We supply arms to machine builders, who fit them into their own cells for machine tending, grinding and palletising. They need a floor-mounted six-axis industrial robot arm that lifts a heavy workpiece together with its gripper and reaches from a pallet into a machine. It works two or three shifts among coolant and grinding dust. The builders install it with an ordinary workshop hoist, bolt on their own gripper and run air and signals to it. They have no robot specialists on site, so drives and cables must be replaceable in the cell.

A separate cabinet controls the arm and supplies its motors at 400 V. Its cables arrive at the rear of the base. Four M20 floor bolts on a 400 mm square hold the arm down. Grippers have the ISO 9409-1-50-4-M6 interface.

| Need | Target or limit |
|---|---|
| Payload | 35 kg, centred 100 mm in front of the tool flange |
| Reach, base axis to wrist centre | 1702 mm |
| Repeatability | ±0.05 mm |
| Top speed, each of the three main axes | at least 180°/s |
| Top speed, each of the three wrist axes | at least 330°/s |
| Turn of the base | at least ±150° |
| Bend of the wrist | at least ±110° |
| Turn of the tool flange | at least ±360° |
| Mass without cabinet | at most 340 kg |
| Protection | IP54; wrist IP67 |
| Services near the elbow | air at 6 bar, at least 20 signal contacts |
| Volume | 600 a year |
| Cost to make, without cabinet | at most €16,000 |

---

**1. What 35 kg at full stretch asks of six joints**

The payload weighs 35 × 9.81 = 343 N. I put the flange 117 mm ahead of the wrist centre, so the load's centre is 217 mm from it.

- Shoulder (J2): 343 N × 1.70 m = 583 N m. The links add about 620 N m on estimated masses, so about 1,200 N m in all. The drive is rated at 1,300 N m and peaks at 3,250.
- Elbow (J3): 343 × 0.97 = 333 N m, about 455 with the links. Rated 580.
- Forearm roll (J4) and wrist bend (J5): 343 × 0.217 = 75 N m. Rated 114 and 110.
- Flange (J6): a gripper centred 100 mm off the axis asks 34 N m. Rated 61.
- Base (J1) lifts nothing. The payload's inertia is 35 × 1.92² = 129 kg m², and 1,500 N m accelerates that at 11.6 rad/s² before the links take their share.

**2. Two nearly equal links**

The shoulder axis is 217 mm forward of the base axis. The lower arm is 730 mm long. From the elbow the wrist centre is 150 mm up and 740 mm forward, 755 mm on the diagonal: 217 + 730 + 755 = 1702 mm. A 900 mm diagonal with a 585 mm arm reaches as far. But it leaves a 315 mm hole round the shoulder, against 25 mm here before joint limits, and raises the payload's elbow torque.

**3. No balancer, and one arm beside the centre plane**

A counterweight for half the shoulder torque, at 0.4 m, weighs 600 / 9.81 / 0.4 = 153 kg, nearly half the allowed mass. The drive holds the whole load instead.

A forked arm would need a second shoulder bearing in line with the first. One arm at the side hangs on the reducer's own bearings and leaves the other side to the motor. The price is twist: with the hand turned sideways, 343 N × (0.158 + 0.217) m = 129 N m from the payload. So the arm is a box section, with 8 mm walls and a width of 137 mm at its waist. It is ductile iron; aluminium has less than half the stiffness and would need a much larger section.

**4. Cycloidal gears below, strain wave gears in the wrist**

One arc minute of play at 1.7 m is 0.5 mm, ten times the repeatability allowed. That rules out ordinary planetary gears.

J1 to J3 get bought cycloidal reducers of 80, 81 and 120 to 1, each with its own angular-contact bearing pair. The smallest is 190 mm across: too big for a wrist fork 130 mm high, and for an elbow housing 180 mm across. J4 to J6 therefore get strain wave sets of 80 to 1.

**5. Wrist motors near the wrist**

With all wrist motors behind the elbow, nested shafts and bevel gears would have to reach the hand. Putting the J5 and J6 motors forward costs at most (1.9 × 1.34 + 1.5 × 1.50) × 9.81 = 47 N m at the shoulder, about 4 per cent of its load. That is cheaper than the shafts.

The J5 motor lies across the root of the fork and drives a toothed belt over 150 mm centres. At peak torque the belt pulls 213 / 80 / 0.0239 = 111 N. The J6 motor sits inside the wrist body.

The J4 shaft is hollow, 46 mm in the bore, and the J5 and J6 cables pass through it from a coil in the elbow. Cables outside the forearm would catch in the machine. The shaft runs in a crossed roller bearing and a tail bearing 112 mm behind it. If the tail bearing alone balanced the payload it would carry 343 × 0.786 / 0.112 = 2.4 kN; it is rated at 11.4 kN.

**6. Cables that roll round the base**

A hollow base gear would pass the cables through the middle but push the motor aside, behind another gear stage. I keep the motor on the axis and let two cable loops roll round the gear's pedestal. The 28 mm trunk turns at 99 mm radius between floor and turret, which sets the drum's height. A sheet-metal guide separates the lanes.

The trunk holds 13 lines, including two 6 mm air tubes and two signal cables to the elbow. Its power and encoder plugs at the base are split into 29 × 14 mm modules that pass the 42 mm outlets, so harnesses are tested on the bench and threaded in complete.

**7. Stops for a slow overrun**

A sleeved pin under the turret meets a lug on the base. Peak drive torque loads it with 3,900 / 0.255 = 15.3 kN. It is meant to bend before the castings break. J2 has polyurethane pads and buffers. J3 has only 4 mm of polyurethane on steel blocks, because the wrist passes close to the turret at the lower end.

**8. Castings, chosen by cost**

At 600 a year the €16,000 aim favours sand moulds: patterns are cheap, and cores form the cable rooms. Welded boxes need jigs, long seams and stress relief for every unit. Steel dies for links this large would be spread over too few pieces. The wrist cover is the exception: one shape fits both sides, so 1,200 a year justify a gravity die. J1 and J2 share one motor type.

**Making**

- Base: grey iron, sand cast. It is short and heavy, and its mass does not move.
- Turret and lower arm: ductile iron, sand cast.
- Elbow housing, forearm, wrist body: aluminium A356-T6, sand cast, since their weight loads the shoulder. Seats that centre gears are bored to H7.
- Pinions: 16MnCr5, hobbed, case-hardened and ground.
- J4 shaft: C45, bearing seats turned in one chucking.
- Tool flange: 42CrMo4, turned.
- Brackets, rear panel, J5 motor plate and cable guide: laser-cut steel.
- J4 and J6 motor plates: aluminium 6061-T6, turned.
- Bought: motors with brakes and absolute encoders, reducers, bearings, seals, belt, connectors.

**Assembly and service**

1. Fit the cable guide and J1 reducer in the base.
2. Lower the turret, bolt it down from above, then add the J1 motor with its pinion.
3. Fit stop pin, buffers, J2 reducer and J2 motor; hang the lower arm and screw the J3 reducer to it.
4. Build elbow and J4 drive on the bench. Bolt them to the J3 reducer through the motor's opening, then close it with the motor.
5. Build forearm and wrist on the bench and screw them to the J4 shaft.
6. Thread the harnesses in with their guards on, close covers and rear panel, grease, set the axes' zeros by their marks.

The J1 to J3 motors pull out with their pinions. Their brakes leave with them, so the arm must be propped first. A prop that locks J2 and J3 must be ready before release and come with the arm, sized with a safety factor for the 1,200 and 455 N m they hold at full stretch; where it seats on the castings has to be worked out. The wrist motors take their brakes along too, so the gripper must come off first and the hand hang down. The J4 coil is changed through a window in the elbow.

**Check against the brief**

- Payload: met at rest on every axis but the shoulder, where it isn't shown. The shoulder has only about 8 per cent in hand on estimated masses, to be confirmed by weighing. If it holds more than 1,300 N m, the links must get lighter or the J2 reducer larger.
- Reach: met, 1702 mm.
- Repeatability: to be tested.
- Main axes: met, 220°/s, with motors at 2,933, 2,970 and 4,400 rpm.
- Wrist axes: met. The drives are set for 350, 350 and 470°/s. At 370°/s the J4 and J5 gears would turn at 4,933 rpm, slightly over the 4,800 or so that is usual for greased strain wave gears of this size. At 350°/s they turn at 350 / 360 × 60 × 80 = 4,667 rpm. The smaller J6 gear turns at 470 / 360 × 60 × 80 = 6,267 rpm, where about 6,500 is usual.
- These are top speeds. With the hand hanging at full reach, J1 at 220°/s loads J5 with 35 × 3.84² × 1.70 × 0.217 = 190 N m of its 213 peak. The controller must slow the main axes there.
- Base turn: met, ±170°. Wrist bend: met, ±130°. Flange turn: met, ±400°.
- Mass: met, 297 kg. For the hoist, the foot has threads for four M12 eyebolts, from which the folded arm hangs on a spreader. That lift isn't shown yet: its balance and the slings' way past the arm have to be worked out before release.
- IP54 and wrist IP67: to be tested; the forearm has a leak-test port.
- Services: met, two air lines with 10 bar unions and 24 contacts.
- Cabinet: met, six 400 V motors with their sockets on the base's rear panel.
- Floor bolts: met, four 22 mm holes for M20 on a 400 mm square.
- Tool interface: met. Screws, pin, 31.5 mm centring bore and 63 mm rim follow the standard. A 20 mm bore and a plain 74 mm rim would be simpler, but grippers that centre on either would need an adapter. The flange's 16 screws to the J6 reducer lie on a 64 mm circle, in the way of the 63 mm rim. Their heads therefore sink into a 74 mm shoulder behind it, and the way to them notches the rim. That leaves 16 lands about 6.5 mm wide to centre on, one of them split by the flange's 3 mm dowel hole. They are 12 − 5.5 = 6.5 mm long, and the hand stays 117 mm long.
- Two or three shifts of duty: to be tested.
- Changing drives and cables in the cell: partly missed. The J2 and J3 motors can't be changed safely until the prop and its seats are worked out. The other changes are to be tested.
- Volume: the processes suit 600 a year.
- Cost: not costed, so the €16,000 isn't shown; castings, machining, bought parts and assembly must be priced before release. Sand castings, the shared cover and the shared motor serve it.

Two weak points remain. The stops don't absorb a full-speed run; controller limits and brakes must prevent one. If they fail, the arm can break through and hit someone, so before release the stops of J1 to J3 must be sized to catch it loaded and at top speed. On J1 the payload alone brings 129 × 3.84² / 2 = 951 J, and longer buffers may cost each axis some range. The outside cable loops reach about 525 mm from the centre plane with the arm upright. The cell must leave them room wherever the arm turns, so their reach in its other poses must be measured before release.

The model doesn't have the changes named here yet: it lacks the prop and its seats, and still has the stops that can't catch a full-speed run.

design.py (build123d, millimetres) builds the pieces and their assembly, and ends with product, the parts list, where each made piece names the folder of its shop programs. Its other words: bodies: what moves as one, the first standing still; joins: how the copies of a body hold; joints: a tree, each at 0 in the pose drawn; couples: gears, screws, belts and cables; cables: drawn only; order: each copy with the way it comes from, and how far; show: about six seconds of the product at work; stands: false if it is held, hung or bolted down; mounted: what a wall, door or bench holds; yearly: how many are made in a year; spec: the ratings, loads, sizes and flows of such a product; drives: what moves each axis; tools: tool points with their payload. Part 1 of 5:

FILE: design.py
"""Six-axis industrial robot: 35 kg payload, 1702 mm reach, 297 kg."""

import math
from functools import cache
from typing import NamedTuple

from build123d import *


X, Y, Z, ORIGIN = Vector(1, 0, 0), Vector(0, 1, 0), Vector(0, 0, 1), Vector(0, 0, 0)
UP = (Align.CENTER, Align.CENTER, Align.MIN)
CUT = Mode.SUBTRACT

# ---------------------------------------------------------------- axes
SHOULDER_OFFSET, SHOULDER_HEIGHT = 217, 445
ARM_LENGTH, ELBOW_OFFSET, FOREARM_LENGTH, HAND_LENGTH = 730, 150, 740, 117
J2 = Vector(0, -SHOULDER_OFFSET, SHOULDER_HEIGHT)  # origin of the lower arm
J3 = J2 + Z * ARM_LENGTH  # origin of the elbow housing
J4 = J3 + Z * ELBOW_OFFSET
J5 = J4 - Y * FOREARM_LENGTH  # wrist centre, origin of the forearm and the wrist body

# ---------------------------------------------------------------- shop sizes
DRAFT = 1.1  # degrees, on all cast walls
SLOPE = math.tan(math.radians(DRAFT))
STOCK = 3  # on cast faces that are machined
LEAD = 0.8  # lead-in chamfer of seats and spigots
BREAK = 0.3  # cut edges that a hand meets are broken by this in the program, or tumbled
FIT = 0.04  # comes off the diameter of a pilot
CLOSE_FIT = 0.02  # comes off the pilots that centre the J4 strain wave set
MILLED_FIT = 0.1  # play of a milled seat or pilot on which no gear's mesh depends; the seats that centre gears are H7
RUN = 0.05  # radial play between the parts of a unit that turn
GASKET, GASKET_GAP, SHEET = 1, 0.8, 4  # a gasket as cut and as squeezed; the steel of the brackets
PITCH = {3: 0.5, 4: 0.7, 5: 0.8, 6: 1, 8: 1.25, 10: 1.5, 12: 1.75}
CLEAR = {3: 3.4, 4: 4.5, 5: 5.5, 6: 6.6, 8: 9, 10: 11, 12: 13.5}
HEAD = {3: (5.5, 2.5), 4: (7, 3), 5: (8.5, 4), 6: (10, 5), 8: (13, 6), 10: (16, 8), 12: (18, 10)}  # ISO 4762: head, key
PLUG_D, PLUG_PITCH, PLUG_LENGTH = 10, 1, 8  # DIN 906 M10x1


def around(count, first=0):
    return [first + k * 360 / count for k in range(count)]


# ---------------------------------------------------------------- bought drives
class Shaft(NamedTuple):
    d: float
    length: float
    key: float  # DIN 6885: width,
    key_out: float  # and height above the shaft
    screw: int  # thread in its end


class Servo(NamedTuple):
    frame: float
    corner: float
    flange: float
    body: float
    length: float
    cap: float  # encoder cap, 0 if it is square like the body
    groove: float  # from the axis to the corner grooves for the screws
    pilot: float
    pcd: float
    screw: int
    shaft: Shaft
    power: tuple  # socket: station, width, reach from the axis
    signal: tuple
    tie: int = 0  # bolts of the end shield
    seal: tuple = ()  # oil seal in its nose


SHAFT_14 = Shaft(14, 28, 5, 2, 5)
SERVO_180 = Servo(180, 22, 20, 159, 199, 96, 55, 114.3, 200, 12, Shaft(35, 50, 10, 3, 10), (103, 52, 138), (180, 42, 88), 10)
SERVO_130 = Servo(130, 16, 11, 134, 172, 88, 43, 110, 145, 8, Shaft(22, 55, 6, 2.5, 6), (97, 50, 113), (153, 38, 86), 6)
SERVO_60 = Servo(60, 6, 7, 111, 126, 0, 19.5, 50, 70, 5, SHAFT_14, (66, 24, 43), (118, 14, 41), seal=(14, 24, 5))
SERVO_60_BELT = SERVO_60._replace(power=(), signal=(), seal=())  # angled plugs on its end cap
SERVO_60_SHORT = SERVO_60._replace(body=90, length=104, power=(), signal=())  # sunk sockets in its side
SERVO_PILOT, TIE_LENGTH, TIE_SEAT = 3, 16, 2
END_PLUG, END_PLUGS = (26, 14, 13), [Vector(-8, s * 9, SERVO_60_BELT.length) for s in (-1, 1)]  # length, width and height, mated
SIDE_PLUG_D, SIDE_PLUG_H, SIDE_THREAD, SIDE_STATIONS = 13, 12, (10, 1, 4), (80, 64)  # the J6 motor's plugs are reached through the J5 support hub
PILOT_ORING, PILOT_RECESS = (SERVO_60.pilot, 1.5), 1.2  # squeezed by 20 per cent


class Cycloid(NamedTuple):
    flange: float
    body: float
    carrier: float
    length: float
    stations: tuple  # below the output face: case begins, flange begins, flange ends, case ends
    pcd: float
    screws: int
    screw: int
    bolt_pcd: float
    bolt_step: float  # degrees between the three bolts of a group
    bolt: int
    dowel_pcd: float
    module: float
    pinion: int  # teeth
    wheel: int
    cranks: int
    width: float


CYCLOID_J1 = Cycloid(280, 240, 210, 104, (12, 40, 62, 84), 260, 12, 12, 160, 20, 12, 136, 2, 18, 36, 3, 14)
CYCLOID_J2 = Cycloid(244, 208, 180, 92, (23, 37, 52, 74), 226, 12, 10, 144, 20, 12, 120, 1.5, 21, 42, 3, 14)
CYCLOID_J3 = Cycloid(190, 160, 146, 76, (4, 26, 50, 64), 175, 16, 8, 84, 30, 12, 114, 1, 18, 54, 2, 12)
BOLT_RING_D, BOLT_RING_BORE, BOLT_RING_T = 104, 58, 4  # spreads the J3 bolts' load on the aluminium
RING_PINS, GEAR_SINK, CARRIER_FACE, MAIN_BEARING, BOLT_DEPTH, CORD = 40, 3, 26, 10, 23, 3  # inside the reducers
BACKLASH = 0.1
CARRIER_DOWEL, ROOT_DOWEL, J5_DOWEL, FLANGE_DOWEL = (8, 20), (5, 12), (4, 12), (3, 8)  # clock each link on its drive, half their length in each
DIAMOND_LAND, DIAMOND_FLANK = 0.2, 30  # a diamond pin bears on two lands, each this share of its diameter wide, and gives 0.1 toward the pilot or the round dowel
DIAMOND_GRIP = 0.01  # its shank is m6, and this much over its H7 hole

# strain wave cup set, size 32, of J4
SPLINE_D, SPLINE_W, SPLINE_PCD, SPLINE_TEETH_D = 110, 14, 100, 81.3
CUP_DEPTH, CUP_BOSS, CUP_BOSS_W, CUP_BORE, CUP_PCD = 24, 52, 7, 26, 40
SPLINE_SCREWS, SUNK_SCREWS, SPLINE_DOWEL_AT, SPLINE_DOWEL = around(8), around(8, 22.5), 11.25, (4, 12)  # eight screws pass through the motor plate; the rest lies under it
# flat strain wave unit, size 32, of J5
UNIT5_FLANGE, UNIT5_FLANGE_W, UNIT5_PCD, UNIT5_BODY, UNIT5_OUTPUT, UNIT5_DEPTH, UNIT5_BOLT_PCD, UNIT5_COVER, UNIT5_SHAFT = 112, 12, 102, 90, 70, 20, 42, 20, 34
UNIT5_DOWEL_PCD, J5_WEB, J5_RING_D, J5_RING_BORE, J5_RING_T = 62, 4, 53.5, 31, 1.5  # a hard ring spreads the J5 bolts' load on the aluminium
# strain wave unit, size 20, of J6
UNIT6_FLANGE, UNIT6_FLANGE_W, UNIT6_PCD, UNIT6_PILOT, UNIT6_LENGTH, UNIT6_BOLT_PCD, UNIT6_SPIGOT, UNIT6_SPIGOT_H = 90, 10, 82, 60, 26, 64, 40, 4
WAVE_RATIO = 80
# seals and bearings: bore, outside, width
SEAL_PINION, SEAL_J3, SEAL_J4_REAR, SEAL_J4_FRONT, SEAL_J5 = (50, 72, 8), (25, 40, 7), (65, 75, 5), (120, 130, 5), (80, 90, 5)
BEARING_J4, BEARING_TAIL, BEARING_J5, LOCK_NUT = (90, 130, 16), (60, 78, 10), (80, 100, 10), (90, 108, 12)
CIRCLIP_GROOVE, CIRCLIP_SLOT, CIRCLIP_T, CIRCLIP_BACK, CIRCLIP_LUG, CIRCLIP_GAP = 57, 2.15, 2, 5.8, 7.4, 6.3  # DIN 471 60 x 2
# HTD 5M belt of J5
BELT_PITCH, BELT_WIDTH, BELT_CENTRES, PULLEY_TEETH = 5, 9, 150, 30
PULLEY_D, PULLEY_FLANGE, PULLEY_HUB, PULLEY_HUB_W, PULLEY_FACE, PULLEY_CHEEK, PULLEY_X = 46.6, 51, 33, 8, 11, 1.5, -75

# ---------------------------------------------------------------- base
FOOT, FOOT_CORNER, FOOT_H, FOOT_RELIEF, FOOT_RELIEF_H = 480, 50, 20, 160, 2
ANCHOR_PITCH, ANCHOR_D, ANCHOR_SPOT = 400, 22, 42  # for M20 floor bolts
EYE_PITCH = (310, 430)  # threads for four M12 eyebolts; the folded robot hangs from them on a spreader
DRUM_R, DRUM_H, DRUM_WALL, DRUM_FLOOR, SEAL_BAND_D, SEAL_BAND_Z = 230, 254, 10, 16, 446, 248
SEAL_LIP_PRELOAD = 1.2  # the turret bends the drum seal's lip down by this
BOX_W, BOX_Z0, BOX_Z1, BOX_CORNER, BOX_WALL, BOX_Y = 230, 11, 192, 24, 11, 291
BOX_Z = (BOX_Z0 + BOX_Z1) / 2
LUG_W, LUG_Y, LUG_Z, STOP_SEAT_D, STOP_SEAT_X, STOP_SEAT_Z = 72, 281, 241, 40, 44, 204
J1_OUTPUT_Z = 230
PEDESTAL_Z = J1_OUTPUT_Z - CYCLOID_J1.stations[2]
PEDESTAL_WALL, SUMP_Z = 12, 118
DRAIN_ANGLE, DRAIN_Y, DRAIN_Z, DRAIN_WALL, GREASE_TUBE = 104, 255, 150, 20, 8  # a tube leads the old grease of J1 out through the rear box's side
FLOOR_DRAIN = Vector(-20, 200, DRUM_FLOOR)  # lets water out into the foot's relief, 6 under the sill of the rear box
PANEL_T, PANEL_INSET = 4, 2
PANEL_Y = BOX_Y + GASKET_GAP + PANEL_T
POWER_SOCKET = (Vector(-45, PANEL_Y, 103), 43, 113, 32, 103)  # place, flange and screw pitches of the housing size 16 B
SIGNAL_SOCKET = (Vector(44, PANEL_Y, 101), 43, 93, 32, 83)  # size 10 B
MODULE, MODULE_LUG, MODULE_PITCH, POWER_MODULES, SIGNAL_MODULES = (29, 14), (34, 6, -9, -4), 15, 4, 3  # the harnesses end in clip-in modules, which pass the turret's outlets and the lower arm
MODULE_PLAY = 0.2  # a module floats by this each way in its socket
ROUND_SOCKETS = [Vector(85, PANEL_Y, z) for z in (99, 58)]
CHAIN_SCREWS = [p + Vector(13, 0, 16) for p in ROUND_SOCKETS]  # for the chains of their dust caps
AIR_INLETS = [Vector(x, PANEL_Y, 42) for x in (25, -2)]
ROUND_SOCKET, AIR_UNION = (22, 28), (16, 21)  # thread, across flats
BOARD_W, BOARD_H, BOARD_T, BOARD_PITCH, BOARD_STANDOFF, BOARD_PLUG_X = 100, 28, 1.6, (92, 20), 10, 38
CELL_HOLDER, CELL_HOLDER_HOLES = Vector(14, 0), ((2.75, 6), (49.25, -6))  # plus terminal of an AA holder, and its two holes from there
BOARD_AT = Vector(36, PANEL_Y - PANEL_T - BOARD_STANDOFF, 164)

# ---------------------------------------------------------------- guide of the two cable loops in the drum
TRUNK_LANE, LEADS_LANE = 196, 157  # radii of the loops
GUIDE_R, GUIDE_T, GUIDE_TOP, GUIDE_WINDOW, GUIDE_WINDOW_Z = 175, 1.5, 222, (54, 124), 172  # the wall between them; its window looks to the rear box
TRUNK_SHELF, LEADS_SHELF = (GUIDE_R + GUIDE_T, 211, 66, 204, 210), (147, GUIDE_R, -22, 116, 181)  # radii, angles and top; they carry the upper runs where no bend passes
LIP_FLAT, LIP_LENGTH, LIP_ANGLE, LIP_R, LIP_INSET = 5, 12, 30, 3, 1.5  # their ends are bent down, so that no guard catches
GUIDE_FOOT, GUIDE_FOOT_T, GUIDE_REACH, GUIDE_KEYHOLE = (28, 20), 3, 14, 13  # from the wall to a foot's screw; the hole over it in a shelf
GUIDE_FEET = [(-5, -1), (45, -1), (135, 1), (195, 1)]  # angle, and side of the wall: where no loop rolls

# ---------------------------------------------------------------- turret
PLATE_R, PLATE_Z0, PLATE_Z1, PAD_Z, BOSS_Z = 236, 257, 265, 278, 280
WELL_X, WELL_Y, WELL_WALL, WELL_FRONT, WELL_FLOOR, WELL_SLANT = 125, 142, 8, -98, 297, 43
J1_MOTOR_Z, J1_HUB_D, J1_HUB_RIM, J1_PAD, J1_BOLT_Z = 300, 228, 6, 172, 262
SHOULDER_R, SHOULDER_X0, SHOULDER_X1, SHOULDER_CHIN, J2_MOTOR_X, J2_RELIEF_D = 128, -52, 28, 31, 49, 248
J2_OUTPUT_X = SHOULDER_X0 - CYCLOID_J2.stations[2]
SHOULDER_EDGE, SHOULDER_EDGE_Y, CHIN_POCKET_X, CHIN_POCKET_Y = 3, -160, (-25, 16), -182  # the chin is two ribs with a pocket between them
INLET_PAD, INLET_PAD_H = (50, 7, 17), 3  # on the well's rim, round the grease inlet of J1: its width, and its reach outward and into the well
SLING_HOLE, SLING_D = Vector(0, -148, 297), 38
PIN_AT, PIN_D, PIN_COLLAR, PIN_STEM, PIN_LENGTH, PIN_TIP, PIN_LUG_W, PIN_LUG_Y = Vector(0, -255, PLATE_Z0), 32, 14, 24, 45, 5, 90, -290
PIN_SHANK = (PIN_STEM, 16)  # the pin is the fuse of J1: it bends over its seat before the lugs break, and is then replaced
PIN_RAMP, PIN_NECK_Y, PIN_NECK_Z = (-230, -214), -150, 274  # the lug runs down a ramp into a neck that ties it to the shoulder
BLOCK_X0, BLOCK_X1, BLOCK_Y0, BLOCK_Y1, BLOCK_Z, BLOCK_FALL, BLOCK_LEAN = -235, -123, -148, 88, 324, 4, (25, 45)
BUFFER_X, BUFFER_D, BUFFER_PITCH, BUFFER_PLATE, BUFFER_HEXAGON, BUFFER_STUD = -180, 46, 60, 3, 8, (10, 12)
BUFFER_BOSS_D, BUFFER_BOSS_H = 76, 1.5  # behind the front buffer
BUFFER_H, BUFFER_RISE = (33, 35), (26, 35)
J2_STOP = (125, 150, 123, 159)  # radii, and its faces in degrees behind upright
RIM_RELIEF = (234, 232, 30)  # angle, radius and lean of a flat on the plate's rim, which leaves the arm its overrun
OUTLET_D, INSERT_DEPTH, INSERT_SPREAD = 42, 12, 1.35  # both harness outlets and their sealing inserts; the trunk's lines spread to pass theirs one by one
TRUNK_OUTLET, TRUNK_WAY = Vector(-217, 0, 309), Z.rotate(Axis.Y, -30)  # leans away from the arm's sweep
TRUNK_BOSS, TRUNK_WALL, GLAND_PITCH, GLAND_FLANGE, GLAND_CLAMP = 50, 14, 62, 6, (16, 28)  # the gland grips the guard between these heights
LEAD_OUTLET = Vector(160, -20, PAD_Z)
LEADS = [(11, X * -6.5), (11, X * 6.5), (6, Y * 10.5), (6, Y * -10.5)]  # J1 and J2 motor and encoder cables in that outlet
LOOP_BAR_Y, LOOP_BAR_PITCH, LOOP_BAR_W, LOOP_BAR_T, BAR_SEAT_Z = 190, 138, 22, 8, 279
LOOP_POST, LOOP_POST_ANGLE, END_CLIP_ANGLE = 40, -33, 143  # the post that carries the inner loop; the clip in which the outer loop's guard ends

# ---------------------------------------------------------------- lower arm: stations are heights above J2
ARM_HUB_R, ARM_TOP_R, ARM_TAPER, ARM_EDGE, ARM_WALL = 120, 95, 12, 9, 8
ARM_HALF_WIDTH = [(92, 104), (183, 89), (325, 74), (480, 68.5), (587, 73)]
ARM_OUTER_X = [(-130, -152), (37, -166), (132, -181), (228, -195), (323, -200), (418, -195), (513, -182), (608, -158), (704, -135), (835, -120)]
ARM_INNER_X = [(-130, -128), (37, -128), (228, -128), (323, -127), (418, -122), (513, -112), (608, -99), (704, -89), (835, -87)]
ARM_BOSS_R, ARM_BOSS_X, ARM_BOLT_X, ARM_RECESS_D = 103, -82, -128, 176
J3_FLANGE_X, J3_SUMP_X, J2_SUMP_D = -86, -114, 104
ARM_WINDOW = (578, 100, 52)  # station, length, width
HUB_CLIP, HUB_CLIP_WAY = Vector(-164, 0, 21), -X.rotate(Axis.Y, 45)  # the seats of the harness clips lean toward its two loops
WINDOW_CLIP, WINDOW_CLIP_WAY = Vector(-133, -18, 580), -X.rotate(Axis.Y, -20)
HUB_CHANNEL = (40, 55, 135)  # width and ends of the way from the hub's recess into the hollow
HOLLOW_MOUTH, HOLLOW_FLARE = 60, 18  # the hollow widens from this by this angle a side, so that the hub's rim runs out into the side walls
ARM_SLOPE = 1.05 * SLOPE
ARM_BOSSES, ARM_STUDS, ARM_STUD_Y = [(252, -205), (510, -191)], (185, 580), -42
# The stop lugs: radius, face, and the faces of their two pads in degrees behind upright. Each pad is met one degree past its axis's range.
J2_LUG = (143, -107, -45, 27)
J2_LUG_FILLET, J2_FILLET_END = 10, -78  # cast fillets at the boss and under its rim, where the fillet ends at this y, before the arm's rounded edge
J3_LUG = (117, -64, 165, 215)
STOP_PAD, STOP_PAD_H, STOP_PLATE_T = 20, 16, 3
STOP_BLOCK_H, STOP_BLOCK_SINK = 15, 4.5  # J3 has no buffers: its pads are a thin face on a steel block, which stops the arm before the wrist meets the turret
J2_MARK, J3_MARK = (134, 119.5, -142), (-45, 94, -92)  # flats for the zero marks: angle, radius and x
J2_MARK_R, J3_MARK_R = 131, 103  # their mates on the turret's stop and the elbow's lug

# ---------------------------------------------------------------- elbow housing: y runs along J4, back from J3
BARREL_R, BARREL_X0, J3_MOTOR_X, J3_FLOOR_X = 90, -39, 62, -15
J3_OUTPUT_X = J3_FLANGE_X + CYCLOID_J3.stations[2]
HOUSING_R, HOUSING_WALL, REAR_Y, REAR_R, NOSE_Y, NOSE_R, HOUSING_KNEES = 90, 8, 5, 60, -183, 81, (-64, -145)
J4_PLATE_W, J4_PLATE_RIM, GEAR_ROOM_D, GEAR_ROOM_Y, CHAMBER_Y = 14, 9, 86, -51, (-74, -157)
TAIL_Y, REAR_SEAL_Y, J4_PORT_X = -54, -72, 9.5  # rear face of the shaft's second bearing, floor of the seal in front of it, and the gear room's ports between the spline's screws
J3_INLET, J3_INLET_SPOT = Vector(-25, BARREL_R - 1, 0), 20
SPLINE_Y = REAR_Y - J4_PLATE_W - SPLINE_W
RIBS_X = [(-37, -26), (28, 40)]
TOP_PADS_Y, TOP_PAD_W, TOP_PAD_L, TOP_PAD_Z, TOP_PAD_PITCH = (-172, -39), 17, 88, 241, 70
ELBOW_LUG, LUG_RELIEF = (119, -82, -64, -21), (121, -61)  # as the arm's lugs; radius and floor of the way that the arm's lug takes to it
SIDE_PAD_X, SIDE_PAD_Y, SIDE_PAD_Z, SIDE_PAD_ROOT, SIDE_PAD_CORNER = -91, (-178, -67), (100, 208), -55, 8
HATCH_AT, HATCH, HATCH_T, HATCH_LAND, HATCH_CORNER = Vector(SIDE_PAD_X, -111, 140), (84, 78), 3, 8, 16  # cover of the J4 cable chamber
WRIST_SOCKET_AT, WRIST_SOCKET, WRIST_PLUG_D, WRIST_PLUG_H = Vector(SIDE_PAD_X, -124, ELBOW_OFFSET), (28, 36), 40, 28
PORT_Y, PORT_X, PORT_Z = -176, -166, (78, 147)
HANGER_Z, HANGER_X, HANGER_W = 184, -187, 32
STRAP_Y, STRAP_Z = -110, (-31, -12)
CAP_W, CAP_R, CAP_PCD, CAP_SPIGOT, CAP_GAP = 10, 78, 144, 4, 0.15  # the gap lets the cap clamp the bearing
SHAFT_BORE, WINDOW_Y, WINDOW_D, WINDOW_FLAT, ROOT_PILOT, ROOT_SPIGOT, ROOT_PCD = 46, -93, 28, 27, 80, 6, 108
COIL_POST_AT, COIL_POST, SADDLE_FLAT, SADDLE_Y = Vector(SIDE_PAD_X, -128, 124.5), 25, 31, -87  # the J4 coil is tied to a post on the cover, and to a flat on the shaft
SPLINE_ORING, PLATE_ORING, SPLINE_RECESS, ROOT_ORING, ROOT_RECESS = (87, 1.5), (84, 1.5), 1.2, (ROOT_PILOT, 2), 1.5  # squeezed by 20 and 25 per cent

# ---------------------------------------------------------------- forearm and wrist: y runs back from the wrist centre
ROOT_Y = FOREARM_LENGTH + NOSE_Y - CAP_W - 1
ROOT_R, ROOT_W, TUBE_R, TUBE_WALL, NECK_Y = 67, 12, 47.5, 7, 264
TUBE_BOSSES_Y, TUBE_BOSS_Z, DIMPLE_Y, DIMPLE_D, DIMPLE_Z = (376, 447), 50, 520, 18, 44
CHEEK_R, CHEEK_ROOM_R, GAP, CROTCH_Y = 65, 56.5, 52, 108
LEFT_X, RIGHT_X, LEFT_FLOOR_X, RIGHT_FLOOR_X = -87, 73, -62, 64
SEAL_COLLAR_D, SEAL_COLLAR_X = 106, 47  # on the right cheek, in the fork's gap; it holds the J5 seal
J5_SEAT_DEPTH = BEARING_J5[2] + 0.5  # the support bearing floats, and the reducer's own bearing locates the wrist
COVER_H, COVER_RIM, COVER_WALL, COVER_CROWN_R, COVER_SCREW_R, COVER_STOCK = 14, 4, 3.5, 57, 61, 1.5
J5_PLATE_W, J5_PLATE_R, J5_PLATE_FRONT, J5_SLOTS = 8, 53, 40, (18, 42)
TENSION_BLOCK, TENSION_Y, TENSION_X = (10, 32, 10), 98, -67
WRIST_W, WRIST_H, WRIST_BACK_R, WRIST_FACE_Y, WRIST_ROOM = 90, 104, 58, -69, 63
HUB_PILOT, HUB_PCD, HUB_BORE = 54, 66, 44
REEL_R, REEL_H, REEL_WALL, REEL_GAP, REEL_SADDLE = 29, 15, 4, (240, 16), 210  # the J6 leads wind onto the hub's collar: angle and chord of the gap that they come through, angle of their tie
J6_PLATE_W, TOOL_D, TOOL_W, TOOL_BORE, TOOL_PCD = 10, 74, 12, 31.5, 50
TOOL_RIM, TOOL_SHOULDER = 63, 5.5  # the rim that centres grippers, and the thickness of the shoulder behind it, which takes the screws to the reducer
J5_LUG_X, J5_LUG_Y = RIGHT_X - 5.5, -CHEEK_R - 3.5  # carries the zero mark of J5
TOOL_NOTCH = (3, 2, 4)  # zero notch in the flange's shoulder, in line with the wrist body's mark: width, depth, length
J6_PLUG_AT, J6_PLUG, J6_PLUG_PITCH = Vector(RIGHT_FLOOR_X, 108, 37), (34, 18, 11), 25
LEAD_SADDLE_AT = Vector(RIGHT_FLOOR_X, 70, 43)  # the forearm's end of the J6 leads is tied here
SADDLE, SADDLE_REACH, TIE, COIL_BUNDLE, LEAD_BUNDLE = (19, 11, 4), 9.5, (3.6, 1.2), 14, 10.5  # a tie saddle, from its screw to its tie, the tie's strap, and what it is drawn round
TRUNK_D, LEADS_D, AIR_TUBE = 28, 25, 6  # the spring-guarded harnesses of J3 to J6 and of J1 and J2, and the air tubes
FOUR = [(6, Y * 4), (6, Y * -4), (4.5, X * 6), (4.5, X * -6)]  # the J5 and J6 motor and encoder cables side by side
LINE_D = (5, 6, 4.5, 4.5, 6, 4.5, 6, AIR_TUBE, 3.5, AIR_TUBE, 5, 8, 4.5)  # the trunk's lines: eleven lie in a ring round the J3 motor cable and the J6 encoder cable
LINE_AT = [*(X.rotate(Axis.Z, a) * 10 for a in around(11, 250)), Y * -2.2, Y * 4.2]
TRUNK_CLIP, INNER_CLIP, LOOP_CLIP, LEAD_CLIP = (TRUNK_D, 40, 20, 6), (TRUNK_D, 35, 20, 6), (LEADS_D, 32, 20, 6), (18, 26, 14, 5)  # bore, outside, band, screw
CLIP_DEPTH, EARTH_DEPTH = 9.5, 8.5  # blind threads for the clips and the earth wires
EARTH_BOSS, EARTH_RISE, EARTH_STOCK = 14, 3, 2  # each earth seat is faced, and masked when the casting is painted


# ================================================================ modelling aids
def plane(at, way):
    across = Y if abs(way.X) > 0.5 else X
    return Plane(Vector(at), x_dir=across - way * across.dot(way), z_dir=way)


def polar(r, angle):
    return r * math.cos(math.radians(angle)), r * math.sin(math.radians(angle))


def leaning(angle):
    """The direction that leans back from upright by angle."""
    return Z.rotate(Axis.X, -angle)


def circle(centre, way, pcd, angles):
    return [plane(centre, way).from_local_coords(polar(pcd / 2, a)) for a in angles]


def outline(points):
    """A face from corners (u, v) or (u, v, radius)."""
    face = Face(Wire.make_polygon([p[:2] for p in points]))
    for u, v, r in (p for p in points if len(p) == 3):
        face = face.fillet_2d(r, [face.vertices().sort_by_distance((u, v, 0))[0]])
    return face if face.normal_at().Z > 0 else -face


def turned(points, at=ORIGIN, way=Z):
    """A profile of (radius, height) revolved about way."""
    return plane(at, way) * Solid.revolve(Plane.XZ * outline(points), 360, Axis.Z)


def disc(d, z0, z1, bore=0, at=ORIGIN, way=Z):
    return turned([(bore / 2, z0), (d / 2, z0), (d / 2, z1), (bore / 2, z1)], at, way)


def prism(face, z0, z1, at=ORIGIN, way=Z):
    return plane(at, way) * Pos(0, 0, z0) * Solid.extrude(face, Z * (z1 - z0))


def drafted(face, z0, z1, at=ORIGIN, way=Z):
    """A prism that narrows by the draft from z0 to z1."""
    face = face if (face.normal_at().Z > 0) == (z1 > z0) else -face
    return plane(at, way) * Pos(0, 0, z0) * Solid.extrude_taper(face, Z * (z1 - z0), DRAFT)


def blended(a, b, radius, longer=0):
    """Two bodies as one, with a cast fillet where they meet."""
    both = a.fuse(b).clean().solid()
    return both.fillet(radius, [e for e in new_edges(a, b, combined=both) if e.length > longer])


def slab(a, b, way, pull, at=ORIGIN, reach=300):
    """All between a and b along way, with draft both ways from the parting through at."""
    lean = reach * SLOPE
    face = outline([(a, 0), (a + lean, -reach), (b - lean, -reach), (b, 0), (b - lean, reach), (a + lean, reach)])
    return Plane(at, x_dir=way, z_dir=way.cross(pull)) * Pos(0, 0, -1000) * Solid.extrude(face, Z * 2000)


def oblong(u0, u1, v0, v1, r=0):
    return outline([(u, v, r) if r else (u, v) for u, v in ((u0, v0), (u1, v0), (u1, v1), (u0, v1))])


def square(side, r=0):
    return oblong(-side / 2, side / 2, -side / 2, side / 2, r)


def stadium(u0, u1, r):
    return Face(Wire([Edge.make_line((u0, -r), (u1, -r)), Edge.make_three_point_arc((u1, -r), (u1 + r, 0), (u1, r)),
                      Edge.make_line((u1, r), (u0, r)), Edge.make_three_point_arc((u0, r), (u0 - r, 0), (u0, -r))]))


def round_face(d, u=0, v=0):
    return Pos(u, v) * Face(Wire.make_circle(d / 2))


def hexagon(flats):
    return outline([polar(flats / math.sqrt(3), a) for a in around(6)])


def gear_face(module, teeth, backlash=BACKLASH):
    """A 20 degree involute gear with a tooth on +x."""
    r = module * teeth / 2
    base, root, tip = r * math.cos(math.radians(20)), r - 1.25 * module, r + module
    involute = lambda radius: math.tan(math.acos(base / radius)) - math.acos(base / radius)
    half = lambda radius: math.degrees((math.pi * module / 2 - backlash) / (2 * r) + involute(r) - involute(max(radius, base)))
    radii = [root, (root + r) / 2, r, (r + tip) / 2, tip]
    edges = []
    for a in around(teeth):
        rising, falling = ([polar(q, a + side * half(q)) for q in radii] for side in (-1, 1))
        edges += [Edge.make_spline(rising), Edge.make_three_point_arc(rising[-1], polar(tip, a), falling[-1]), Edge.make_spline(falling[::-1]),
                  Edge.make_line(falling[0], polar(root, a + 360 / teeth - half(root)))]
    return Face(Wire(edges))


class Holes(NamedTuple):
    """Holes of one size; way points out of the metal. kind: drilled, tapped, reamed, or flat for a counterbore."""
    at: list
    way: Vector
    d: float
    depth: float
    kind: str = "drilled"
    fine: float = 0  # pitch, if not coarse
    passage: float = 0  # depth of the tapping hole, if it goes on
    sink: float = 0  # diameter of a countersink

    @property
    def pitch(self):
        return self.fine or PITCH[self.d]

    @property
    def core(self):
        return round(self.d - self.pitch, 1) if self.kind == "tapped" else self.d

    @property
    def drilled(self):
        return self.passage or self.depth + (2.5 * self.pitch if self.kind == "tapped" else 0)

    def tools(self):
        r, core = self.d / 2, self.core / 2
        point = [(0, -self.drilled - (0 if self.kind == "flat" else 0.6 * core))]
        below = [(core, -self.depth), (core, -self.drilled)] if self.kind == "tapped" else []
        above = [(self.sink / 2, STOCK + 1), (self.sink / 2, 0), (r, r - self.sink / 2)] if self.sink else [(r, STOCK + 1)]
        tool = turned([(0, STOCK + 1), *above, (r, -self.depth), *below, *point])
        return [place * tool for place in self.places()]

    def places(self, lift=0):
        return [plane(p + self.way * lift, self.way).location for p in self.at]

    def threads(self):
        return [{"male": False, "d": self.d, "pitch": self.pitch, "from": list(p), "to": list(p - self.way * self.depth)} for p in self.at]


def tapped(at, way, d, depth):
    return Holes(at, way, d, depth, "tapped")


def through(at, way, screw, depth):
    return Holes(at, way, CLEAR[screw], depth + 1)


def dowelled(at, way, dowel):
    return Holes(at, way, dowel[0], dowel[1] / 2 + 1, "reamed")


def port(at, way, passage, depth=PLUG_LENGTH + 2):
    return Holes([at], way, PLUG_D, depth, "tapped", PLUG_PITCH, passage)


class Seat(NamedTuple):
    """A machined face of diameter face, cleared to height above, with a stepped bore: (diameter, depth from the face), each with its lead-in."""
    at: Vector
    way: Vector
    face: float
    steps: list = []
    above: float = STOCK + 2

    def tools(self):
        points, z = [(0, self.above), (self.face / 2, self.above), (self.face / 2, 0)], 0
        for d, depth in self.steps:
            points += [(d / 2 + LEAD, -z), (d / 2, -z - LEAD), (d / 2, -depth)]
            z = depth
        return [turned([*points, (0, -z)], self.at, self.way)]


class Flat(NamedTuple):
    """A machined face within an outline, cleared to height above."""
    at: Vector
    way: Vector
    shape: Face
    above: float = STOCK + 2

    def tools(self):
        return [prism(self.shape, 0, self.above, self.at, self.way)]


def machine(features):
    """Cuts seats, flats and holes from the part being built."""
    for feature in features.values() if isinstance(features, dict) else features:
        add(feature.tools(), mode=CUT, clean=False)


def milled(d):
    return d + MILLED_FIT


def servo_holes(servo, at, way, depth):
    return tapped(circle(at, way, servo.pcd, around(4, 45)), way, servo.screw, depth)


def case_circle(unit, at, way):
    return circle(at, way, unit.pcd, around(unit.screws, 180 / unit.screws))


def bolt_circle(unit, at, way, turn=0):
    """Groups of three output bolts between the crankshafts."""
    return circle(at, way, unit.bolt_pcd, [a + k * unit.bolt_step for a in around(unit.cranks, turn + 180 / unit.cranks) for k in (-1, 0, 1)])


def dowel_place(unit, at, way, turn=0):
    """Beside the first group of output bolts."""
    return circle(at, way, unit.dowel_pcd, [turn + 180 / unit.cranks + unit.bolt_step / 2])


def earth_boss(at, way):
    return drafted(round_face(EARTH_BOSS), -EARTH_RISE - 1, EARTH_STOCK, at, way)


def earth_seat(at, way):
    return {"earth seat": Holes([at + way * EARTH_STOCK], way, EARTH_BOSS + 6, EARTH_STOCK, "flat"), "earth screw": tapped([at], way, 4, EARTH_DEPTH)}


def clip_reach(clip):
    """From a P-clip's screw to the middle of its ring."""
    return clip[1] / 2 + 8


def core_print(d, z0, z1, at, way):
    """A round core from z0 that ends at z1 in a drafted point."""
    return turned([(0, z0), (d / 2, z0), (d / 2, z1), (0, z1 + d / 2 * math.tan(math.radians(3)))], at, way)


# ================================================================ base
def box_outline(inset):
    w, lean = BOX_W / 2 - inset, (BOX_Z1 - BOX_Z0) * SLOPE
    r = BOX_CORNER - inset
    return outline([(-w, BOX_Z0 + inset, r), (w, BOX_Z0 + inset, r), (w - lean, BOX_Z1 - inset, r), (lean - w, BOX_Z1 - inset, r)])


def drum_radius(z):
    return DRUM_R - (z - FOOT_H) * SLOPE


@cache
def base_outside():
    top = DRUM_H + STOCK
    with BuildPart() as base:
        drum = turned([(0, -FOOT_H), (drum_radius(-FOOT_H), -FOOT_H), (drum_radius(top), top), (0, top)])
        add(blended(drum, prism(box_outline(0), -BOX_Y - 10, -150, way=-Y), 8) & slab(-FOOT, BOX_Y + STOCK + 3, Y, Z, Z * FOOT_H))
        split(bisect_by=Plane.XY.offset(BOX_Z0 - 3))
        add(turned([(0, FOOT_H - 1), (DRUM_R + 7, FOOT_H - 1), (DRUM_R + 7, FOOT_H), (DRUM_R + 0.2, FOOT_H, 5), (DRUM_R - 1, FOOT_H + 12), (0, FOOT_H + 12)]))
        add(drafted(square(FOOT, FOOT_CORNER), FOOT_H, -STOCK))
        for turn in (0, 90):  # cross relief that leaves four pads
            add(Rot(0, 0, turn) * drafted(oblong(-FOOT, FOOT, -FOOT_RELIEF / 2, FOOT_RELIEF / 2), -STOCK, FOOT_RELIEF_H), mode=CUT)
        lug = outline([(-LUG_W / 2 - 14, BOX_Z1 - 4), (LUG_W / 2 + 14, BOX_Z1 - 4), (LUG_W / 2 + 0.7, STOP_SEAT_Z + 2), (LUG_W / 2, LUG_Z),
                       (-LUG_W / 2, LUG_Z), (-LUG_W / 2 - 0.7, STOP_SEAT_Z + 2)])
        add(prism(lug, -LUG_Y - 5, -DRUM_R + 20, way=-Y) & slab(0, LUG_Y, Y, Z, Z * (BOX_Z1 - 5)))
    return base.part


BASE_EARTH = Vector(*polar(185, 112), DRUM_FLOOR + EARTH_RISE)
DRAIN = (Vector((DRAIN_Z - BOX_Z0) * SLOPE - BOX_W / 2, DRAIN_Y, DRAIN_Z), -X.rotate(Axis.Y, DRAFT))  # mouth and way out


@cache
def base_room():
    """The cable room round the pedestal, the grease sump and the rear box."""
    top, post, sump = DRUM_H + 35, CYCLOID_J1.flange / 2, CYCLOID_J1.carrier / 2 + 4
    seat, step = CYCLOID_J1.body / 2 - STOCK, J1_OUTPUT_Z - CYCLOID_J1.stations[3] + 1
    with BuildPart() as room:
        add(turned([(0, SUMP_Z), (sump, SUMP_Z, 4), (sump, step), (seat, step), (seat, PEDESTAL_Z + STOCK), (post, PEDESTAL_Z + STOCK), (post + 3, DRUM_FLOOR, 6),
                    (DRUM_R - DRUM_WALL, DRUM_FLOOR, 6), (drum_radius(top) - DRUM_WALL, top), (0, top)]))
        add(prism(box_outline(BOX_WALL), -BOX_Y - 45, -170, way=-Y) & slab(0, BOX_Y + 40, Y, Z, Z * FOOT_H))
        add([earth_boss(BASE_EARTH, Z), disc(2 * PLUG_D + 4, -DRAIN_WALL, -1, 0, *DRAIN)], mode=CUT)
    return room.part


def base_hollow():
    """Under the pedestal."""
    r = CYCLOID_J1.flange / 2 - PEDESTAL_WALL
    return turned([(0, -30), (r + 1, -30), (r + 2.2, -STOCK), (r + 2.3, FOOT_RELIEF_H), (r, SUMP_Z - 10, 10), (0, SUMP_Z - 10)])


PANEL_SCREWS = [Vector(x, PANEL_Y, z) for x in (-85, 0, 85) for z in (BOX_Z0 + 6.5, BOX_Z1 - 6.5)] + [Vector(s * (BOX_W / 2 - 8), PANEL_Y, BOX_Z) for s in (-1, 1)]
ANCHORS = [Vector(u * ANCHOR_PITCH / 2, v * ANCHOR_PITCH / 2, FOOT_H - 2) for u in (-1, 1) for v in (-1, 1)]
BASE_MARK = Vector(0, LUG_Y - 2, LUG_Z - 5)
BASE_CLIP = Vector(*polar(TRUNK_LANE - clip_reach(INNER_CLIP), 62), DRUM_FLOOR)


def on_pedestal(angle, z):
    """A point of the pedestal's wall that the rear opening shows, and the way out of it."""
    out, lean = Vector(polar(1, angle)), 3 / (PEDESTAL_Z + STOCK - DRUM_FLOOR)
    return out * (CYCLOID_J1.flange / 2 + lean * (PEDESTAL_Z + STOCK - z)) + Z * z, (out + Z * lean).normalized()


LEADS_CLIP = on_pedestal(72, 118)
GUIDE_SCREWS = [Vector(*polar(GUIDE_R + GUIDE_T / 2 + side * GUIDE_REACH, a), DRUM_FLOOR) for a, side in GUIDE_FEET]
BASE = {
    "pads": Flat(ORIGIN, -Z, square(FOOT + 10)),
    "rim": Seat(Z * DRUM_H, Z, 2 * DRUM_R + 10),
    "seal band": Flat(Z * SEAL_BAND_Z, Z, round_face(2 * DRUM_R + 10) - round_face(SEAL_BAND_D), 12),
    "reducer seat": Seat(Z * PEDESTAL_Z, Z, CYCLOID_J1.flange + 6, [(milled(CYCLOID_J1.body), CYCLOID_J1.stations[3] - CYCLOID_J1.stations[2] + 2)]),
    "panel face": Flat(Vector(0, BOX_Y, BOX_Z), Y, square(BOX_W + 10), 10),
    "stop seats": Holes([Vector(s * STOP_SEAT_X, -PIN_AT.Y - 4, LUG_Z) for s in (-1, 1)], Z, STOP_SEAT_D, LUG_Z - STOP_SEAT_Z, "flat"),
    "mark seat": Flat(Vector(0, BASE_MARK.Y + 3, LUG_Z - 10), Z, stadium(-5, 5, 3), 12),
    "anchor spots": Holes([p + Z * 2 for p in ANCHORS], Z, ANCHOR_SPOT, 2, "flat"),
    "anchors": Holes(ANCHORS, Z, ANCHOR_D, FOOT_H),
    "dowels": Holes([Vector(s * 215, -130, FOOT_H) for s in (-1, 1)], Z, 12, FOOT_H + 2, "reamed"),
    "case screws": tapped(case_circle(CYCLOID_J1, Z * PEDESTAL_Z, Z), Z, CYCLOID_J1.screw, 26),
    "panel screws": tapped([p - Y * (GASKET_GAP + PANEL_T) for p in PANEL_SCREWS], Y, 4, 10),
    "trunk clip screw": tapped([BASE_CLIP], Z, 6, CLIP_DEPTH),
    "leads clip screw": tapped(LEADS_CLIP[:1], LEADS_CLIP[1], 6, CLIP_DEPTH),
    "guide screws": Holes(GUIDE_SCREWS, Z, 6, CLIP_DEPTH, "tapped", passage=CLIP_DEPTH + 2),
    "floor drain": port(FLOOR_DRAIN, Z, DRUM_FLOOR + 2, DRUM_FLOOR),
    **earth_seat(BASE_EARTH, Z),
    "eyebolts": tapped([Vector(u * EYE_PITCH[0] / 2, v * EYE_PITCH[1] / 2, FOOT_H) for u in (-1, 1) for v in (-1, 1)], Z, 12, FOOT_H + 4),
    "drain": port(*on_pedestal(DRAIN_ANGLE, SUMP_Z + 5), 36),
    "grease outlet": port(*DRAIN, DRAIN_WALL + 4, DRAIN_WALL + 2),
}


def make_base():
    with BuildPart() as base:
        add(base_outside())
        add([base_room(), base_hollow()], mode=CUT)
        machine(BASE)
    return base.part


def sector(r0, r1, half):
    """Part of a ring, half degrees to each side of +x."""
    (a, b, c), (d, e, f) = ([polar(r, k * half) for k in (-1, 0, 1)] for r in (r0, r1))
    return Face(Wire([Edge.make_line(a, d), Edge.make_three_point_arc(d, e, f), Edge.make_line(f, c), Edge.make_three_point_arc(c, b, a)]))


GUIDE_Z = DRUM_FLOOR + GUIDE_FOOT_T


def make_lane_wall():  # keeps the two loops apart; its window lies on +x
    with BuildPart() as wall:
        with BuildSketch():
            Circle(GUIDE_R + GUIDE_T)
            Circle(GUIDE_R, mode=CUT)
        extrude(amount=GUIDE_TOP - GUIDE_Z)
        add(prism(sector(GUIDE_R - 5, GUIDE_R + 5, (GUIDE_WINDOW[1] - GUIDE_WINDOW[0]) / 2), 0, GUIDE_WINDOW_Z - GUIDE_Z), mode=CUT)
    return wall.part


def shelf_face(shelf):
    r0, r1, a0, a1, _ = shelf
    with BuildSketch() as face:
        add(sector(r0, r1, (a1 - a0) / 2))
        with Locations(*(Vector(p.X, p.Y).rotate(Axis.Z, -(a0 + a1) / 2) for p in GUIDE_SCREWS if r0 < math.hypot(p.X, p.Y) < r1)):
            Circle(GUIDE_KEYHOLE / 2, mode=CUT)
    return face.sketch


def make_shelf(shelf):
    r0, r1, a0, a1, _ = shelf
    tip, back = Vector(LIP_FLAT, 0) + Vector(polar(LIP_LENGTH, -LIP_ANGLE)), Vector(polar(GUIDE_T, 90 - LIP_ANGLE))
    knee = LIP_FLAT + GUIDE_T * math.tan(math.radians(LIP_ANGLE / 2))
    section = outline([(0, 0), (LIP_FLAT, 0, LIP_R), (tip.X, tip.Y), (tip.X + back.X, tip.Y + back.Y), (knee, GUIDE_T, LIP_R + GUIDE_T), (0, GUIDE_T)])
    lip = Rot(0, 0, (a1 - a0) / 2) * prism(section, r0 + LIP_INSET, r1 - LIP_INSET, way=X)
    with BuildPart() as part:
        extrude(shelf_face(shelf), GUIDE_T, dir=Z)
        add([lip, lip.mirror(Plane.XZ)])
    return part.part


def make_trunk_shelf():
    return make_shelf(TRUNK_SHELF)


def make_leads_shelf():
    return make_shelf(LEADS_SHELF)


def guide_foot_face():
    length, width = GUIDE_FOOT
    with BuildSketch() as face:
        add(oblong(9 - length, 9, -width / 2, width / 2, 3))
        Circle(CLEAR[6] / 2, mode=CUT)
    return face.sketch


def make_guide_foot():  # the lane wall stands on its -x end
    with BuildPart() as foot:
        extrude(guide_foot_face(), GUIDE_FOOT_T)
    return foot.part


def socket_screws(socket):
    at, _, _, across, along = socket
    return [at + Vector(u * across / 2, 0, v * along / 2) for u in (-1, 1) for v in (-1, 1)]


def socket_window(socket):
    return oblong(-socket[1] / 2 + 4, socket[1] / 2 - 4, -socket[4] / 2 + 8.5, socket[4] / 2 - 8.5, 2)


def on_panel(points):
    """Places on the rear panel as its own (u, v): it lies outside down, with v up."""
    return [Vector(p.X, p.Z, 0) for p in points]


BOARD_POSTS = [Vector(u * BOARD_PITCH[0] / 2, v * BOARD_PITCH[1] / 2, 0) for u in (-1, 1) for v in (-1, 1)]
EARTH_SCREWS = [Vector(x, PANEL_Y, 29) for x in (88, 44)]
PANEL = {
    "panel screws": through(on_panel(PANEL_SCREWS), -Z, 4, PANEL_T),
    "socket screws": tapped(on_panel(socket_screws(POWER_SOCKET) + socket_screws(SIGNAL_SOCKET)), -Z, 4, PANEL_T + 2),
    "earth screws": tapped(on_panel(EARTH_SCREWS), -Z, 4, PANEL_T + 2),
    "chain screws": tapped(on_panel(CHAIN_SCREWS), -Z, 3, PANEL_T + 2),
    "standoffs": tapped([on_panel([BOARD_AT])[0] + p for p in BOARD_POSTS], -Z, 3, PANEL_T + 2),
}


def panel_face():
    with BuildSketch() as face:
        add(box_outline(PANEL_INSET))
        for socket in (POWER_SOCKET, SIGNAL_SOCKET):
            with Locations(*on_panel(socket[:1])):
                add(socket_window(socket), mode=CUT)
        for places, (thread, _) in ((ROUND_SOCKETS, ROUND_SOCKET), (AIR_INLETS, AIR_UNION)):
            with Locations(*on_panel(places)):
                Circle(thread / 2 + 0.25, mode=CUT)
    return face.sketch


def make_connector_panel():
    with BuildPart() as panel:
        extrude(panel_face(), PANEL_T)
        machine(PANEL)
    return panel.part


def make_panel_gasket():
    with BuildPart() as gasket:
        with BuildSketch():
            add(box_outline(0.5))
            add(box_outline(BOX_WALL + 1.5), mode=CUT)
            with Locations(*on_panel(PANEL_SCREWS)):
                Circle(CLEAR[4] / 2, mode=CUT)
        extrude(amount=GASKET)
    return gasket.part


def make_battery_board():
    with BuildPart() as board:
        with BuildSketch():
            RectangleRounded(BOARD_W, BOARD_H, 2)
            with Locations(*BOARD_POSTS):
                Circle(1.6, mode=CUT)
            with Locations(*(CELL_HOLDER - Vector(p) for p in CELL_HOLDER_HOLES)):
                Circle(1.3, mode=CUT)
        extrude(amount=BOARD_T)
    return board.part


# ================================================================ turret
def well(inset, z0, z1):
    return Solid.make_loft([Pos(0, 0, z) * Wire.make_ellipse(*(r - inset - (z - PLATE_Z1) * SLOPE for r in (WELL_X, WELL_Y))) for z in (z0, z1)], True)


def side_view(p):
    return p.Y, p.Z


def block_face(side):
    """The middle and the normal of the buffer's seat on the block's front (0) or rear (1) slope."""
    way = leaning((-1, 1)[side] * (90 - BLOCK_LEAN[side]))
    rise = BUFFER_RISE[side]
    y = (BLOCK_Y0, BLOCK_Y1)[side] + (1, -1)[side] * rise * math.tan(math.radians(BLOCK_LEAN[side]))
    return Vector(BUFFER_X, y, PLATE_Z1 + rise) + way * (BUFFER_BOSS_H, 0)[side], way

def buffer_boss():
    """An arch that runs out at the foot of the block's slope."""
    with BuildSketch() as arch:
        Circle(BUFFER_BOSS_D / 2)
        add(oblong(-BUFFER_BOSS_D / 2, BUFFER_BOSS_D / 2, -BUFFER_BOSS_D, 0))
    return prism(arch.face(), -WELL_WALL, 0, *block_face(0)) & drafted(oblong(BLOCK_X0, BLOCK_X1, BLOCK_Y0 + 0.5, 0), PLATE_Z1, BLOCK_Z - 1)


def buffer_block(inset):
    high = BLOCK_Z - PLATE_Z1 - inset
    front, rear = (math.radians(a) for a in BLOCK_LEAN)
    y0, y1 = BLOCK_Y0 + 1.5 * inset / math.cos(front), BLOCK_Y1 - 1.5 * inset / math.cos(rear)
    low = PLATE_Z0 - inset
    face = outline([(y0 - 0.4, low), (y1 + 0.4, low), (y1, PLATE_Z1), (y1 - (high - BLOCK_FALL) * math.tan(rear), PLATE_Z1 + high - BLOCK_FALL),
                    (y0 + high * math.tan(front), PLATE_Z1 + high), (y0, PLATE_Z1)])
    block = (prism(face, BLOCK_X0 - 5, BLOCK_X1 + 15, way=X) & drafted(oblong(BLOCK_X0 + inset, BLOCK_X1 + 10 - 2.5 * inset, -200, 200), low, BLOCK_Z + 1)).solid()
    return block.fillet(5, [e for e in block.faces().sort_by(Axis.X)[0].edges() if e.center().Z > low] + block.edges().filter_by(Axis.X).sort_by(Axis.Z)[-2:])


def turret_side():
    """The turret from the side: round the J2 reducer, and down the slanted rim of the motor well."""
    crest, throat = (J2 + leaning(a) * SHOULDER_R for a in (WELL_SLANT, 180 + SHOULDER_CHIN))
    low = PLATE_Z0 + 2
    toe = throat.Y + (throat.Z - low) / math.tan(math.radians(SHOULDER_CHIN))
    heel = crest.Y + (crest.Z - low) / math.tan(math.radians(WELL_SLANT))
    with BuildSketch() as side:
        with BuildLine():
            ThreePointArc(side_view(crest), side_view(J2 - Y * SHOULDER_R), side_view(throat))
            Polyline(side_view(throat), (toe, low), (heel, low), side_view(crest))
        make_face()
    return side.face()


def pin_lug():
    side = outline([(PIN_LUG_Y - 1, PLATE_Z0), (PIN_NECK_Y, PLATE_Z0), (PIN_NECK_Y, PIN_NECK_Z), (PIN_RAMP[1], PIN_NECK_Z, 20), (PIN_RAMP[0], BOSS_Z, 20), (PIN_LUG_Y - 1, BOSS_Z)])
    lug = (drafted(oblong(-PIN_LUG_W / 2, PIN_LUG_W / 2, PIN_LUG_Y, PIN_NECK_Y - 1, 14), PLATE_Z0, BOSS_Z + 1) & prism(side, -PIN_LUG_W, PIN_LUG_W, way=X)).solid()
    return lug.fillet(4, [e for e in lug.edges() if e.bounding_box().min.Z > PIN_NECK_Z - 1 and e.bounding_box().size.X < PIN_LUG_W - 5])


def j2_stop():
    inner, outer, a0, a1 = J2_STOP
    p = lambda r, a: side_view(J2 + leaning(a) * r)
    with BuildSketch() as side:
        with BuildLine():
            ThreePointArc(p(inner, a0), p(inner, (a0 + a1) / 2), p(inner, a1))
            Polyline(p(inner, a1), p(outer, a1), (p(outer, a1)[0] - 4, PLATE_Z0 + 2), (p(outer, a0)[0] + 2, PLATE_Z0 + 2), p(outer, a0), p(inner, a0))
        make_face()
    return prism(side.face(), BLOCK_X1 - 2, SHOULDER_X0, way=X) & drafted(oblong(BLOCK_X1 - 1, 0, -250, 0), PLATE_Z0, J2.Z)


def chin_pocket():
    side = oblong(J2.Y - SHOULDER_R, CHIN_POCKET_Y, PIN_NECK_Z + 1, J2.Z - SHOULDER_R / 2) - round_face(2 * SHOULDER_R + 1, J2.Y, J2.Z)
    return prism(side.face(), *CHIN_POCKET_X, way=X)


TURRET_EARTH = Vector(40, 128, PLATE_Z0 - EARTH_RISE)
END_CLIP = Vector(*polar(TRUNK_LANE - clip_reach(INNER_CLIP), END_CLIP_ANGLE), PLATE_Z0 - LOOP_BAR_T)
J1_INLET = J2 + leaning(WELL_SLANT) * (SHOULDER_R + INLET_PAD_H) + leaning(WELL_SLANT + 90) * 358


def inlet_pad():
    w, outward, inward = INLET_PAD
    return drafted(oblong(-w / 2, w / 2, J1_INLET.Y - inward, J1_INLET.Y + outward, 5), PLATE_Z1 - 1, J1_INLET.Z + outward) & prism(square(200), -100, 0, J1_INLET, leaning(WELL_SLANT))


def shoulder():
    """The motor well and the housing of the J2 reducer, with its edges rounded."""
    top = J2.Z + SHOULDER_R + 5
    web = prism(oblong(SHOULDER_X0 - STOCK, SHOULDER_X1, J2.Y - SHOULDER_R - 5, WELL_FRONT), PLATE_Z0, top)
    cheeks = prism(turret_side(), SHOULDER_X0 - STOCK, SHOULDER_X1, way=X)
    rounded = cheeks.fillet(SHOULDER_EDGE, [e for e in cheeks.edges() if e.bounding_box().size.X < 1 and e.bounding_box().min.Y < J2.Y])
    front = prism(oblong(-PLATE_R, PLATE_R, -2 * PLATE_R, SHOULDER_EDGE_Y), 0, top)
    return (blended(well(0, PLATE_Z0, top), web, 22, 200) & prism(turret_side(), -PLATE_R, PLATE_R, way=X)) - front + (rounded & front)


@cache
def turret_outside():
    hub_z, band = J1_OUTPUT_Z - J1_HUB_RIM - STOCK, SEAL_BAND_D / 2 - 6
    with BuildPart() as turret:
        add(turned([(0, PLATE_Z1), (PLATE_R - 0.3, PLATE_Z1, 3), (PLATE_R, PLATE_Z0), (PLATE_R - 0.5, PLATE_Z0 - 2), (band, PLATE_Z0 - 2), (band - 1, PLATE_Z0),
                    (J1_HUB_D / 2 + 0.8, PLATE_Z0, 5), (J1_HUB_D / 2, hub_z), (CYCLOID_J1.carrier / 2 - STOCK, hub_z), (CYCLOID_J1.carrier / 2 - STOCK - 1, hub_z + J1_HUB_RIM),
                    (0, hub_z + J1_HUB_RIM)]))
        out, lean = Vector(polar(1, RIM_RELIEF[0])), polar(1, RIM_RELIEF[2])
        add(prism(square(200), 0, 20, out * RIM_RELIEF[1] + Z * PLATE_Z0, out * lean[0] + Z * lean[1]), mode=CUT)
        add([earth_boss(TURRET_EARTH, -Z), drafted(round_face(20, END_CLIP.X, END_CLIP.Y), PLATE_Z0 + 1, END_CLIP.Z)])
        add([shoulder() - chin_pocket(), inlet_pad()])
        add(prism(square(SERVO_180.frame + 2, SERVO_180.corner), SHOULDER_X1 - 2, J2_MOTOR_X + STOCK, J2, X))
        add(disc(SLING_D + 10, SHOULDER_X1 - 2, J2_MOTOR_X - 4, at=SLING_HOLE, way=X))
        add(disc(19, SHOULDER_R - 5, SHOULDER_R + 14, at=J2 - X * 7))  # grease outlet
        add(pin_lug())
        add(drafted(round_face(PIN_D + 8, 0, PIN_AT.Y), PLATE_Z0, PLATE_Z0 - 2))
        add(drafted(oblong(-9, 9, PLATE_R - 12, PLATE_R + 13, 4), PLATE_Z0, PLATE_Z1 - 1))  # carries the zero mark
        add(drafted(outline([(20, -194, 8), (128, -194, 8), (205, -108, 30), (233, -20, 30), (231, 14, 6), (20, 14)]), PLATE_Z1 - 1, PAD_Z))  # equipment pad
        for p in [*TURRET["equipment screws"].at, *TURRET["bar screws"].at]:
            add(drafted(round_face(27, p.X, p.Y), PLATE_Z1 - 1, p.Z + 2 * (p.Y == LOOP_BAR_Y)))
        add(drafted(oblong(33, 62, 178, 200, 4), PLATE_Z1 - 1, BOSS_Z - 1))
        boss = drafted(round_face(TRUNK_BOSS, TRUNK_OUTLET.X + 2, TRUNK_OUTLET.Y), PLATE_Z0, BLOCK_Z - BLOCK_FALL)
        notch = drafted(Pos(TRUNK_OUTLET.X, TRUNK_OUTLET.Y) * square(GLAND_PITCH + 20), BLOCK_Z + 5, PLATE_Z1) & prism(square(200), 0, 100, TRUNK_OUTLET, TRUNK_WAY)
        add([buffer_block(0) + boss - notch, buffer_boss(), j2_stop()])
    return turret.part


def turret_under():
    """The J1 grease room and the harness way in the buffer block."""
    return [turned([(0, J1_OUTPUT_Z - 30), (59.4, J1_OUTPUT_Z - 30), (60, J1_OUTPUT_Z), (58, J1_MOTOR_Z - 28, 8), (0, J1_MOTOR_Z - 28)]),
            (buffer_block(WELL_WALL) & drafted(round_face(SEAL_BAND_D - 18), PLATE_Z0 - WELL_WALL, BLOCK_Z))
            - disc(TRUNK_BOSS + 32, -TRUNK_WALL, 20, at=TRUNK_OUTLET, way=TRUNK_WAY)]


@cache
def turret_room():
    """The motor well and the J2 grease room."""
    top, unit = J2.Z + 95, CYCLOID_J2
    step = J2_OUTPUT_X + unit.stations[3] - 1
    with BuildPart() as room:
        add(well(WELL_WALL, WELL_FLOOR, top) & prism(oblong(-200, 200, WELL_FRONT, 200), 0, top))
        add([drafted(square(J1_PAD, 25), WELL_FLOOR - 1, J1_MOTOR_Z + 2), inlet_pad()], mode=CUT)
        add(turned([(0, SHOULDER_X0 - 42), (J2_RELIEF_D / 2 - STOCK, SHOULDER_X0 - 42), (J2_RELIEF_D / 2 - STOCK, SHOULDER_X0 - STOCK),
                    (unit.body / 2 - STOCK, SHOULDER_X0 - STOCK), (unit.body / 2 - STOCK, step), (unit.carrier / 2 + 5, step),
                    (unit.carrier / 2 + 5, SHOULDER_X1 - 14, 8), (0, SHOULDER_X1 - 14)], J2, X))
        add(disc(SLING_D, SHOULDER_X0 - 24, J2_MOTOR_X + 12, at=SLING_HOLE, way=X))
    return room.part


def motor_steps(servo, seal, depth):
    """Pilot, seal seat and the pinion's way."""
    return [(servo.pilot, 6), (seal[1], 6 + seal[2] + 0.5), (seal[0] + 6, depth)]


J1_TURN = 90  # the first crankshaft lies behind the axis
